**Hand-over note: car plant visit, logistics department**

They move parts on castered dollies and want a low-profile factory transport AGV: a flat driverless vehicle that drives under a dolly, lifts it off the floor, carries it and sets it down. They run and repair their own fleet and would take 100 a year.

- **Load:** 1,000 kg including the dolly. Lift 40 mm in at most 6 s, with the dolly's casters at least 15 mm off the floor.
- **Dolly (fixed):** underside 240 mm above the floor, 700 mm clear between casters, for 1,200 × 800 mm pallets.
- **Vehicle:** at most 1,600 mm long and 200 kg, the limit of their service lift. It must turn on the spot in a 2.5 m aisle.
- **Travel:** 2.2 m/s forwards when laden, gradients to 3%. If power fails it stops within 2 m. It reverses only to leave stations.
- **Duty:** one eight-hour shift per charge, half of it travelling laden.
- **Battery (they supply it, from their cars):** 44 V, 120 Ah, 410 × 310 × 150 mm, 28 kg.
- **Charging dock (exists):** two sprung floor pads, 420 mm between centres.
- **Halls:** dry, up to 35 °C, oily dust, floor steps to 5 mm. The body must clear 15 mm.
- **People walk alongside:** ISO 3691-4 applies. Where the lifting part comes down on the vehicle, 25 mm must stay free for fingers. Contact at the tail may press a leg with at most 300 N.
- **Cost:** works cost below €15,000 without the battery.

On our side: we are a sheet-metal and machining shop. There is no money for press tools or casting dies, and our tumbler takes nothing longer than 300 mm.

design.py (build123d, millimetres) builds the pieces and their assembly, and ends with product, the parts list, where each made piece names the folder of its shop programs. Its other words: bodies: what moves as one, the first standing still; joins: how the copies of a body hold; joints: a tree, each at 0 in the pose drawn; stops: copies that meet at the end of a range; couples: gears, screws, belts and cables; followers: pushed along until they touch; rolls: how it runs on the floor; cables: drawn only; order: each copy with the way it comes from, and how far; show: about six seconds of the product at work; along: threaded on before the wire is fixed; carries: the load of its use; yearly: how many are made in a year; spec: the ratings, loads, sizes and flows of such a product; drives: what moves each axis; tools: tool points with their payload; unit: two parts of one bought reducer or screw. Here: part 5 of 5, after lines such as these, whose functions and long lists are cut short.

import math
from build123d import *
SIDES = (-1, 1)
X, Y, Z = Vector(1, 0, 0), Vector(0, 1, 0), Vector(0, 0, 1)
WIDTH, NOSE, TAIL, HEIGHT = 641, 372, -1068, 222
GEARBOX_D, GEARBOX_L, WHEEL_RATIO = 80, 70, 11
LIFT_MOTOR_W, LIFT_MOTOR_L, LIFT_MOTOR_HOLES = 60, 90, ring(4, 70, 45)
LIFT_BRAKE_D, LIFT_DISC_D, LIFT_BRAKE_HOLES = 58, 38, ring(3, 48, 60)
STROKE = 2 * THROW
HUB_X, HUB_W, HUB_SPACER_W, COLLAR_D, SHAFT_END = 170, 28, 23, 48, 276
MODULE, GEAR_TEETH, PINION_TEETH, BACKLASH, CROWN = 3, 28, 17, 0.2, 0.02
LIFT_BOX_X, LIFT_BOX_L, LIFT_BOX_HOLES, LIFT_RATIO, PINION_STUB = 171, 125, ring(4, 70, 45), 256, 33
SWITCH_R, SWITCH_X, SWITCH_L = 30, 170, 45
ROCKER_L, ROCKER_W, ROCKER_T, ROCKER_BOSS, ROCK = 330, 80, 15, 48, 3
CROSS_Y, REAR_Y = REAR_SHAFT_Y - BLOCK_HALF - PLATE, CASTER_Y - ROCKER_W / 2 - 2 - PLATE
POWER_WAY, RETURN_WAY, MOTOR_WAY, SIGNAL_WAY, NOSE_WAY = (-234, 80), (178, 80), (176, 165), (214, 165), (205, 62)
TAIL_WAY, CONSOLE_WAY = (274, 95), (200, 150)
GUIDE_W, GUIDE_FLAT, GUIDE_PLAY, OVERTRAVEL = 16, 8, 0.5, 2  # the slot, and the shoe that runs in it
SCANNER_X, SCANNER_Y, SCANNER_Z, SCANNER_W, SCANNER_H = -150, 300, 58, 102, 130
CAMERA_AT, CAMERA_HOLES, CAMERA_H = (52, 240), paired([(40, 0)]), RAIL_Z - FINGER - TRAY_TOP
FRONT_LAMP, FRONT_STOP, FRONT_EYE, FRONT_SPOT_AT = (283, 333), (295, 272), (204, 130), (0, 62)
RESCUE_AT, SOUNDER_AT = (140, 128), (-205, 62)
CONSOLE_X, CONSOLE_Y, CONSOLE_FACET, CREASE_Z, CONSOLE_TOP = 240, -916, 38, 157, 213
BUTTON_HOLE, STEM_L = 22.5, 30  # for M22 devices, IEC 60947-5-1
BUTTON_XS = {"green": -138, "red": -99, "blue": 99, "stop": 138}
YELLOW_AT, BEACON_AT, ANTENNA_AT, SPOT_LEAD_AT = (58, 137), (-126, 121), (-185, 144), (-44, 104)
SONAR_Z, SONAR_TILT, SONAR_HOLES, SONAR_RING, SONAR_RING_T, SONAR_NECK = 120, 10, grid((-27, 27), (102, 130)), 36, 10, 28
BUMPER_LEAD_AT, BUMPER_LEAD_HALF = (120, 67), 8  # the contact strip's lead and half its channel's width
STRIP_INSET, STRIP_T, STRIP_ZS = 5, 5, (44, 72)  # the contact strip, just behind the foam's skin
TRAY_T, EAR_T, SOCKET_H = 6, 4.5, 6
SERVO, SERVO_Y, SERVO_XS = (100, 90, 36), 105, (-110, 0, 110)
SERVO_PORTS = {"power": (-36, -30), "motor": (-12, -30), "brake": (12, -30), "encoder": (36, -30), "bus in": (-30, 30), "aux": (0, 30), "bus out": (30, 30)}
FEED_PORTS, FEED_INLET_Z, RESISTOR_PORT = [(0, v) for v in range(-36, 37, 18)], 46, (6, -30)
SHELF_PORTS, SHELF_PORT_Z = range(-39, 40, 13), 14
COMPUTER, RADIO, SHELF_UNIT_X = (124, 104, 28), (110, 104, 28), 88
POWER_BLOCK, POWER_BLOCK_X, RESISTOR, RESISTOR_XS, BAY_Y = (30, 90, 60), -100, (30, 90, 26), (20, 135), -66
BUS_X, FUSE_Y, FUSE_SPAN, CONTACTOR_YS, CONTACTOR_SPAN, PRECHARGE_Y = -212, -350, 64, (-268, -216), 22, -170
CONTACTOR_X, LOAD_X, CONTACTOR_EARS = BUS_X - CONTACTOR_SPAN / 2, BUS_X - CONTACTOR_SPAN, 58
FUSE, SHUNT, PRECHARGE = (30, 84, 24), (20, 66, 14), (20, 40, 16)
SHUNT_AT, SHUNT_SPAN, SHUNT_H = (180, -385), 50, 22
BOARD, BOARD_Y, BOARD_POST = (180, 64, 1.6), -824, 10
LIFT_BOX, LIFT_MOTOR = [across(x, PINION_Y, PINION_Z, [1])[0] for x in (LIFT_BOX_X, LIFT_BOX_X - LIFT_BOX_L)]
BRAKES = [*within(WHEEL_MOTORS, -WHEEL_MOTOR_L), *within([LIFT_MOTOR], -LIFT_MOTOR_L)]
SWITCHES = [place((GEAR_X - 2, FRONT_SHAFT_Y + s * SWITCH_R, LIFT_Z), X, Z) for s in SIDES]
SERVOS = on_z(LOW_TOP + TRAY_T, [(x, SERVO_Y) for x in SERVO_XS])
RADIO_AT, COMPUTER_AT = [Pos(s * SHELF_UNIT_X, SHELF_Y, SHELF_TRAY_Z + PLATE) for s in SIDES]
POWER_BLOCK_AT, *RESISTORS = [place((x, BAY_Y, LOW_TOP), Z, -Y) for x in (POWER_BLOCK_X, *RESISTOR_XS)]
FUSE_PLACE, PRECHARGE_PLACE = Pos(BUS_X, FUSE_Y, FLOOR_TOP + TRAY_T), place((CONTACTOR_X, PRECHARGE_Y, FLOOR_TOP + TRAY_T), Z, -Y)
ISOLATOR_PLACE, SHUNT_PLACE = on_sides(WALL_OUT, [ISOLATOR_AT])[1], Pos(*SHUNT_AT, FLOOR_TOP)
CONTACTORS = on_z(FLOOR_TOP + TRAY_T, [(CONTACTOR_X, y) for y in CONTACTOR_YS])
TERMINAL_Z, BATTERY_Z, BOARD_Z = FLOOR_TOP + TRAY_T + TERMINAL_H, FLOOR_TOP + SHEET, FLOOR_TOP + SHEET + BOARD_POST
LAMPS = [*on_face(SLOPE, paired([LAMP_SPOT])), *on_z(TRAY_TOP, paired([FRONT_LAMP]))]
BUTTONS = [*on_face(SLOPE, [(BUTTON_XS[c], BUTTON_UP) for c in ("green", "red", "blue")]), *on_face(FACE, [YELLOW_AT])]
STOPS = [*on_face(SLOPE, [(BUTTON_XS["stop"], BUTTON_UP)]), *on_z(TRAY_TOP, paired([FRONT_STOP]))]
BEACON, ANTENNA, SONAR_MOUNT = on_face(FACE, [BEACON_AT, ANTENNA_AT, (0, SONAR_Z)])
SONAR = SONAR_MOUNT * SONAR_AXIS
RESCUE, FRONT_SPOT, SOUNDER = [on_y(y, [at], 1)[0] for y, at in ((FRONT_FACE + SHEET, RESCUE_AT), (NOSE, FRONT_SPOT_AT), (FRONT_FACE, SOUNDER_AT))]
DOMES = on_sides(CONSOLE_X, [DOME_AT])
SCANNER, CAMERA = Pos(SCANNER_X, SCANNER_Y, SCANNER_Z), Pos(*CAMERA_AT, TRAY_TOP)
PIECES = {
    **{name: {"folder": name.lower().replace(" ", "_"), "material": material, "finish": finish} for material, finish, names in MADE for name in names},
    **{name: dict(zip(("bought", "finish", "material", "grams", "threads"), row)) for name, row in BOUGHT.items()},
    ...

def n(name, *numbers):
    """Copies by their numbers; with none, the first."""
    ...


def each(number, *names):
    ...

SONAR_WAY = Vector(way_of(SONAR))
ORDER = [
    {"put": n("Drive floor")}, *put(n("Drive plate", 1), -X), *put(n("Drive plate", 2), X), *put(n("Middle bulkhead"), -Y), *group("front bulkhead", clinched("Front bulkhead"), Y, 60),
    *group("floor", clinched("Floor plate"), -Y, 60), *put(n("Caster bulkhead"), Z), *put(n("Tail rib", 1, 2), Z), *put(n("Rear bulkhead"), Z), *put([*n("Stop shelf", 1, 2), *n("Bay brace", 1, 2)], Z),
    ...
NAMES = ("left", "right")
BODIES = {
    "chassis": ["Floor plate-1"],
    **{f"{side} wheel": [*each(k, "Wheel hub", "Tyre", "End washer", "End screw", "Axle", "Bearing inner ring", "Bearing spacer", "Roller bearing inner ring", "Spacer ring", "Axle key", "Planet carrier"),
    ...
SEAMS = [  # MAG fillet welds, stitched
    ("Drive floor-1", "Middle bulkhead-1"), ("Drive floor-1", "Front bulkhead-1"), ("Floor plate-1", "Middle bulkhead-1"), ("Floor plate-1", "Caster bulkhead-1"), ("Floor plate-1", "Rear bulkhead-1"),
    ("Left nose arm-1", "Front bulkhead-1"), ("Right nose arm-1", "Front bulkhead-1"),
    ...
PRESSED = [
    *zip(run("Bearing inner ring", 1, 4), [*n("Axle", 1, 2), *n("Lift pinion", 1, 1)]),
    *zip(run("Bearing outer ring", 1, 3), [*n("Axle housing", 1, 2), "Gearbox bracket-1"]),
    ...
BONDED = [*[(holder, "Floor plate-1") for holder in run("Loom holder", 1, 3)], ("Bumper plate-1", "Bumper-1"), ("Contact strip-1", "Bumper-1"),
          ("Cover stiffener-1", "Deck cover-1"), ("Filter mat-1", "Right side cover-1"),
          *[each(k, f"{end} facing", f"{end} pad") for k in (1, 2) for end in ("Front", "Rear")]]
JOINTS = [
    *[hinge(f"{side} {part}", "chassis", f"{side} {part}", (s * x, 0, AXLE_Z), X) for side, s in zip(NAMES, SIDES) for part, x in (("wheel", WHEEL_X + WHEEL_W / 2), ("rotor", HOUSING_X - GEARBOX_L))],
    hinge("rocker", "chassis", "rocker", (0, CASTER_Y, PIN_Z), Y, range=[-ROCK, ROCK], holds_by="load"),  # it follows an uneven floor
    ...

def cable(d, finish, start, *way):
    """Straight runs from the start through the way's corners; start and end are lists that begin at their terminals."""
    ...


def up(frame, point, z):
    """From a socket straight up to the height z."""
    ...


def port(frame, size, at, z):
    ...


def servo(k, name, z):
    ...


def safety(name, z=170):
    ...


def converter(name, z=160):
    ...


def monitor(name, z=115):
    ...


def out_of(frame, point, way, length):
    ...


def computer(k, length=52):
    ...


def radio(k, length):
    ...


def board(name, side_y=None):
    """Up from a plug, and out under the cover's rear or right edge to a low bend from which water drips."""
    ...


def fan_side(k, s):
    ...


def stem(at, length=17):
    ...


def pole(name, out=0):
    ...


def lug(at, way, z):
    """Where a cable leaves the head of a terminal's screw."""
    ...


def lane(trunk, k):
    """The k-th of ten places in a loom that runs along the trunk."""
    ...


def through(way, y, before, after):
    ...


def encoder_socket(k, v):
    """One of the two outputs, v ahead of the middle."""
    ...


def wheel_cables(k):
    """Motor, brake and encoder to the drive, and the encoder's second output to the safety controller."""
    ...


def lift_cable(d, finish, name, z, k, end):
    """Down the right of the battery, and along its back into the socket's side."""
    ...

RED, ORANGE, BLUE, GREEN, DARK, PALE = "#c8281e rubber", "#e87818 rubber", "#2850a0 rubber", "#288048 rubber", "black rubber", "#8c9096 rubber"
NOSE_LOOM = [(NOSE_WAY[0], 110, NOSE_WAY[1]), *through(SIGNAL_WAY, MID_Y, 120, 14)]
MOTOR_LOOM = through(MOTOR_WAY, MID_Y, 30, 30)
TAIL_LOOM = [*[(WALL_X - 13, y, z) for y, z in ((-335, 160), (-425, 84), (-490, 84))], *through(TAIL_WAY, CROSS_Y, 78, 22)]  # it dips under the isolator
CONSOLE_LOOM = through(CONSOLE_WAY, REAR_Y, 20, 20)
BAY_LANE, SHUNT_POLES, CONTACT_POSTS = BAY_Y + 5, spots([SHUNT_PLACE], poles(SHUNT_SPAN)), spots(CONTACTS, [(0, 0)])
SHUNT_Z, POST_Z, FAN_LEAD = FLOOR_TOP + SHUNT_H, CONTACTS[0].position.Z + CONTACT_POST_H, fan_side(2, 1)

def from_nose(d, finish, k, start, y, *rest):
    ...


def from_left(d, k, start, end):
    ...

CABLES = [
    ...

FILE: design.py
    cable(8, RED, [lug(CONTACT_POSTS[0], Y, POST_Z)], (-240, -416, 70), (-240, -365, 70), (LOAD_X, -310, TERMINAL_Z + 4), [lug((LOAD_X, CONTACTOR_YS[0]), -Y, TERMINAL_Z)]),
    cable(8, DARK, [lug(CONTACT_POSTS[1], Y, POST_Z)], (197, -436, 72), (197, -385, SHUNT_Z + 4), [lug(SHUNT_POLES[1], X, SHUNT_Z)]),
    *[cable(9, DARK, port(POWER_BLOCK_AT, POWER_BLOCK, FEED_PORTS[k], z), servo(k, "power", z)) for k, z in enumerate((143, 181, 192))],
    cable(5, RED, port(POWER_BLOCK_AT, POWER_BLOCK, FEED_PORTS[3], 165), *lane(MOTOR_LOOM, 4), converter("in")),
    cable(5, RED, port(POWER_BLOCK_AT, POWER_BLOCK, FEED_PORTS[4], 136), (126, 50, 136), (RESCUE_AT[0], 100, RESCUE_AT[1]), stem(RESCUE)[:1]),
    *[cable(5, PALE, port(at, RESISTOR, RESISTOR_PORT, 141), servo(2 * k, "aux", 141)) for k, at in enumerate(RESISTORS)],
    # motors, brakes, encoders and end switches
    *wheel_cables(0), *wheel_cables(1),
    lift_cable(7, ORANGE, "motor", 172, 2, (LIFT_MOTOR * Pos(LIFT_MOTOR_W / 2 + 4, -9, -73)).position),
    lift_cable(3.5, BLUE, "brake", 165, 0, (BRAKES[2] * Pos(LIFT_BRAKE_D / 2, -5, -17)).position),
    lift_cable(4, GREEN, "encoder", 158, 3, encoder_socket(2, 10) - Z * 2),
    *[cable(3.5, PALE, out_of(at, (0, 0, -SWITCH_L), -X, 125), port(SERVOS[1], SERVO, (4 * s, SERVO_PORTS["aux"][1]), 112)) for s, at in zip(SIDES, SWITCHES)],
    # CAN and the two torque-off channels, from drive to drive
    *[cable(5, BLUE, servo(k, "bus out", 105), servo(k + 1, "bus in", 105)) for k in (0, 1)],
    cable(5, BLUE, servo(2, "bus out", 115), (152, 62, 135), *lane(NOSE_LOOM, 3)[1:], safety("bus")),
    # nose
    cable(4, PALE, stem(RESCUE, 40), (MOTOR_WAY[0], 20, 150), *lane(MOTOR_LOOM, 5), safety("rescue")),
    cable(3, PALE, stem(RESCUE, 30), (MOTOR_WAY[0], 20, 145), *lane(MOTOR_LOOM, 6), converter("rescue", 150)),
    from_nose(3, PALE, 7, stem(FRONT_SPOT, 24), NOSE - STEM_L - 24, (222, -140, 184), safety("front spot", 184)),
    cable(3, PALE, stem(SOUNDER, 30), (SOUNDER_AT[0], 52, 100), (185, 52, 100), *lane(NOSE_LOOM, 8)[1:], (232, -140, 184), safety("sounder", 184)),
    from_nose(6, DARK, 1, out_of(SCANNER, (0, -SCANNER_W / 2 - SOCKET_H, 13), -Y, 28), 210, safety("scanner", 174)),
    *[from_nose(4, PALE, k, stem(at), FRONT_STOP[1], safety(name)) for k, at, name in zip((4, 6), STOPS[1:], ("left stop", "right stop"))],
    from_nose(5, GREEN, 2, out_of(CAMERA, (0, 0, -8), -Z, 22), CAMERA_AT[1], (236, -215, 190), *lane(TAIL_LOOM, 2), computer(5)),
    *[from_nose(3, PALE, k, stem(at, 14), FRONT_LAMP[1], (246 + k, -215, 184), *lane(TAIL_LOOM, k), *lane(CONSOLE_LOOM, k), board("front lamps", BOARD_Y - 6 - k)) for k, at in zip((5, 0), LAMPS[2:])],
    # 24 V, battery monitor and contactor coils
    cable(5, RED, converter("safety", 165), safety("supply", 165)),
    cable(5, RED, converter("computer", 152), *lane(TAIL_LOOM, 4), computer(6)),
    cable(4, RED, converter("board"), *lane(TAIL_LOOM, 6), *lane(CONSOLE_LOOM, 6), board("supply", BOARD_Y + 12)),
    cable(4, PALE, converter("fans", FAN_LEAD.Z), *[(HUB_X, y, FAN_LEAD.Z) for y in (-400, FAN_LEAD.Y)], [FAN_LEAD]),  # two cores, looped on from fan to fan
    *[cable(4, PALE, [fan_side(k + 1, -1)], [fan_side(k, 1)]) for k in (0, 1)],
    cable(4, BLUE, safety("computer", 178), *lane(TAIL_LOOM, 1), computer(4)),
    cable(4, BLUE, monitor("link", 176), safety("monitor", 176)),
    cable(3, PALE, monitor("enable", 122), converter("enable", 122)),
    cable(6, DARK, [pole("sense"), pole("sense", 20)], monitor("cells", pole("sense").Z)),
    from_left(3, 0, out_of(CONTACTORS[0], (22, 0, 26), X, 24), monitor("charge coil", 124)),
    from_left(3, 1, out_of(CONTACTORS[1], (22, 0, 26), X, 24), monitor("main coil", 127)),
    from_left(3, 2, out_of(PRECHARGE_PLACE, (0, PRECHARGE[1] / 2, 13), X, 26), monitor("precharge", 130)),
    cable(3, PALE, up(SHUNT_PLACE, (0, 0, SHUNT_H - 2), 108), monitor("shunt", 108)),
    cable(3, PALE, monitor("wake", 118), *lane(TAIL_LOOM, 7)[1:], *lane(CONSOLE_LOOM, 7), (BUTTON_XS["green"] + 60, -800, 160), stem(BUTTONS[0], 14)),
    # computer, radio and corner sensors
    cable(5, GREEN, out_of(COMPUTER_AT, (-COMPUTER[0] / 2 - SOCKET_H, 0, SHELF_PORT_Z), -X, 20), out_of(RADIO_AT, (RADIO[0] / 2 + SOCKET_H, 0, SHELF_PORT_Z), X, 20)),
    cable(4, BLUE, computer(2, 46), *lane(CONSOLE_LOOM, 2), board("bus", BOARD_Y + 2)),
    cable(5, GREEN, computer(3, 46), *lane(CONSOLE_LOOM, 3), out_of(DOMES[1], (0, 0, -8), -X, 58)),
    cable(5, GREEN, radio(3, 53), *lane(through((-CONSOLE_WAY[0], CONSOLE_WAY[1]), REAR_Y, 20, 20), 0), out_of(DOMES[0], (0, 0, -8), X, 58)),
    cable(3, DARK, radio(4, 53), *lane(through((-CONSOLE_WAY[0], CONSOLE_WAY[1]), REAR_Y, 20, 70), 3), out_of(ANTENNA, (0, 0, -12), Y, 16)),
    # console
    *[cable(3, PALE, stem(at), board(name)) for name, at in (("left lamp", LAMPS[0]), ("right lamp", LAMPS[1]), ("green", BUTTONS[0]), ("red", BUTTONS[1]), ("blue", BUTTONS[2]), ("beacon", BEACON))],
    cable(4, DARK, out_of(SONAR, (0, 0, -18), -SONAR_WAY, 16), (0, CONSOLE_Y + 25, SONAR_Z), board("sonar")),
    cable(4, "#a85838 rubber", [(-8, -919, 180), (-24, -909, 204)], (-49, -924, 188), (SPOT_LEAD_AT[0], CONSOLE_Y - 18, SPOT_LEAD_AT[1]), (SPOT_LEAD_AT[0], CONSOLE_Y + 28, SPOT_LEAD_AT[1]), board("spot")),
    *[cable(4, PALE, safety(name, 166), *lane(TAIL_LOOM, k), *lane(CONSOLE_LOOM, j), stem(at, 22)) for name, k, j, at in (("rear stop", 3, 4, STOPS[0]), ("reset", 8, 8, BUTTONS[3]))],
    cable(4, DARK, safety("bumper", 163), *lane(TAIL_LOOM, 9), *lane(CONSOLE_LOOM, 9), (190, -790, 140), (BUMPER_LEAD_AT[0], CONSOLE_Y + 25, BUMPER_LEAD_AT[1]), [(BUMPER_LEAD_AT[0], TAIL + STRIP_INSET + STRIP_T, BUMPER_LEAD_AT[1])]),
]

product = {
    "name": "Low-profile transport AGV",
    "yearly": 100,
    "pieces": PIECES,
    "bodies": BODIES,
    "joins": [*[[a, b, "weld"] for a, b in SEAMS], *[[a, b, "press"] for a, b in PRESSED],
              *[[f"Tyre-{k}", f"Wheel hub-{k}", "overmould"] for k in (1, 2)], *[[a, b, "glue"] for a, b in BONDED]],
    "joints": JOINTS,
    "stops": [{"joint": "rocker", "at": s * ROCK, "between": [f"Buffer-{k}", f"Stop shelf-{k}"]} for k, s in ((1, 1), (2, -1))]
             + [{"joint": "deck lift", "at": at, "between": ["Guide shoe-2", "Rear guide plate-1"]} for at in (0, STROKE + OVERTRAVEL)],  # one of four shoes
    "couples": [
        *[{"follows": f"{side} rotor", "drive": f"{side} wheel", "ratio": WHEEL_RATIO, "between": each(k, "Sun shaft", "Planet carrier"), "unit": True} for k, side in enumerate(NAMES, 1)],
        {"follows": "front crank", "drive": "lift crank", "ratio": 1, "between": ["Sprocket-1", "Sprocket-2"], "belt": "Chain-1"},
        {"follows": "pinion", "drive": "lift crank", "ratio": -GEAR_TEETH / PINION_TEETH, "between": ["Lift pinion-1", "Lift gear-1"]},
        {"follows": "lift rotor", "drive": "pinion", "ratio": LIFT_RATIO, "between": ["Lift sun shaft-1", "Lift carrier-1"], "unit": True},
    ],
    "followers": [{"joint": "deck lift", "between": [f"Lift block-{k}", f"Roller-{j}"], "toward": -1} for k, j in ((2, 3), (1, 1), (3, 2), (4, 4))],
    "drives": [
        *[{"joint": f"{side} wheel", "by": each(k, "Wheel motor stator", "Wheel motor rotor"), "rated": 31, "peak": 81, "speed": 1576, "brake": True} for k, side in enumerate(NAMES, 1)],
        {"joint": "lift crank", "by": ["Lift motor stator-1", "Lift motor rotor-1"], "rated": 260, "peak": 350, "speed": 42, "brake": True},
    ],
    "tools": [{"on": "Deck frame-1", "at": [0, -250, HEIGHT], "payload_kg": 1000}],
    "rolls": {"along": [0, 1, 0], "wheels": [[f"{side} {part}", f"{piece}-{k}"] for part, piece in (("wheel", "Tyre"), ("caster", "Caster wheel")) for k, side in enumerate(NAMES, 1)]},
    "carries": [{"on": n("Front facing", 1, 2) + n("Rear facing", 1, 2), "newtons": 9810}],
    # Battery rail, 44 V (36 to 50): 100 A fuse and main contactor in plus, isolator and shunt in minus, all 16 mm2, to the fused distribution block. Charging: contacts, 16 mm2, charge contactor.
    #   The battery monitor lives on the cells. Woken by the green button, it closes the precharge module (on the busbar, with its own fuse), then the main contactor,
    #   and only then enables the converter; it also works the charge contactor.
    #   Left, lift and right servo drive (30 A, 80 A peak): 4 mm2 feeds; each has a motor cable (wheel 4 mm2, 30 A, 80 A for 2 s; lift 1.5 mm2, 10 A), a 24 V brake output and an encoder input.
    #   The lift's drive reads both end switches; each wheel's drive switches a brake resistor (2.5 kW at 50 V). CAN, 24 V and two torque-off channels run from drive to drive.
    #   With a dead battery, a pendant with its own cells plugs into the rescue socket. It feeds the distribution block through a fuse, and starts the converter
    #   by its second enable input, without the monitor; so safety controller, drives and brakes have their 24 V, and the pendant lowers the deck and frees the brakes.
    # 24 V rail, converter, 10 A: safety controller, computer, three fans in parallel, console board. The safety controller feeds scanner, drives' logic and brakes;
    #   it reads the scanner, the bumper's contact strip, both wheel encoders, three stop buttons, the reset button and the pendant's enabling switch, and holds reversing to 0.2 m/s and pivoting to 0.3 m/s.
    #   On a stop it has the drives brake, then opens the torque-off channels and lets the brakes close; after the bumper's strip, braking begins within 60 ms.
    #   Its signal outputs light the front floor spot in forward travel, and work the sounder at each start, in reversing and while the deck moves.
    # Powered Ethernet, from the computer: camera, right dome, radio; from the radio: left dome.
    # 5 V rail, regulator on the console board, 30 mA: its controller, on RS-485, drives four lamps, beacon, rear floor spot and button lights, and reads three buttons and the sonar.
    "cables": CABLES,  # without their plugs, lugs and ties
    "order": ORDER,
    "show": [{"move": {"roll": 300}, "seconds": 1.4}, {"move": {"lift crank": 180}, "seconds": 1.6}, {"move": {"roll": 600}, "seconds": 1.4}, {"move": {"lift crank": 0}, "seconds": 1.6}],
    "spec": {"size": [WIDTH, NOSE - TAIL, None], "grams": 175000, "volts": 44, "run_hours": 8},
}
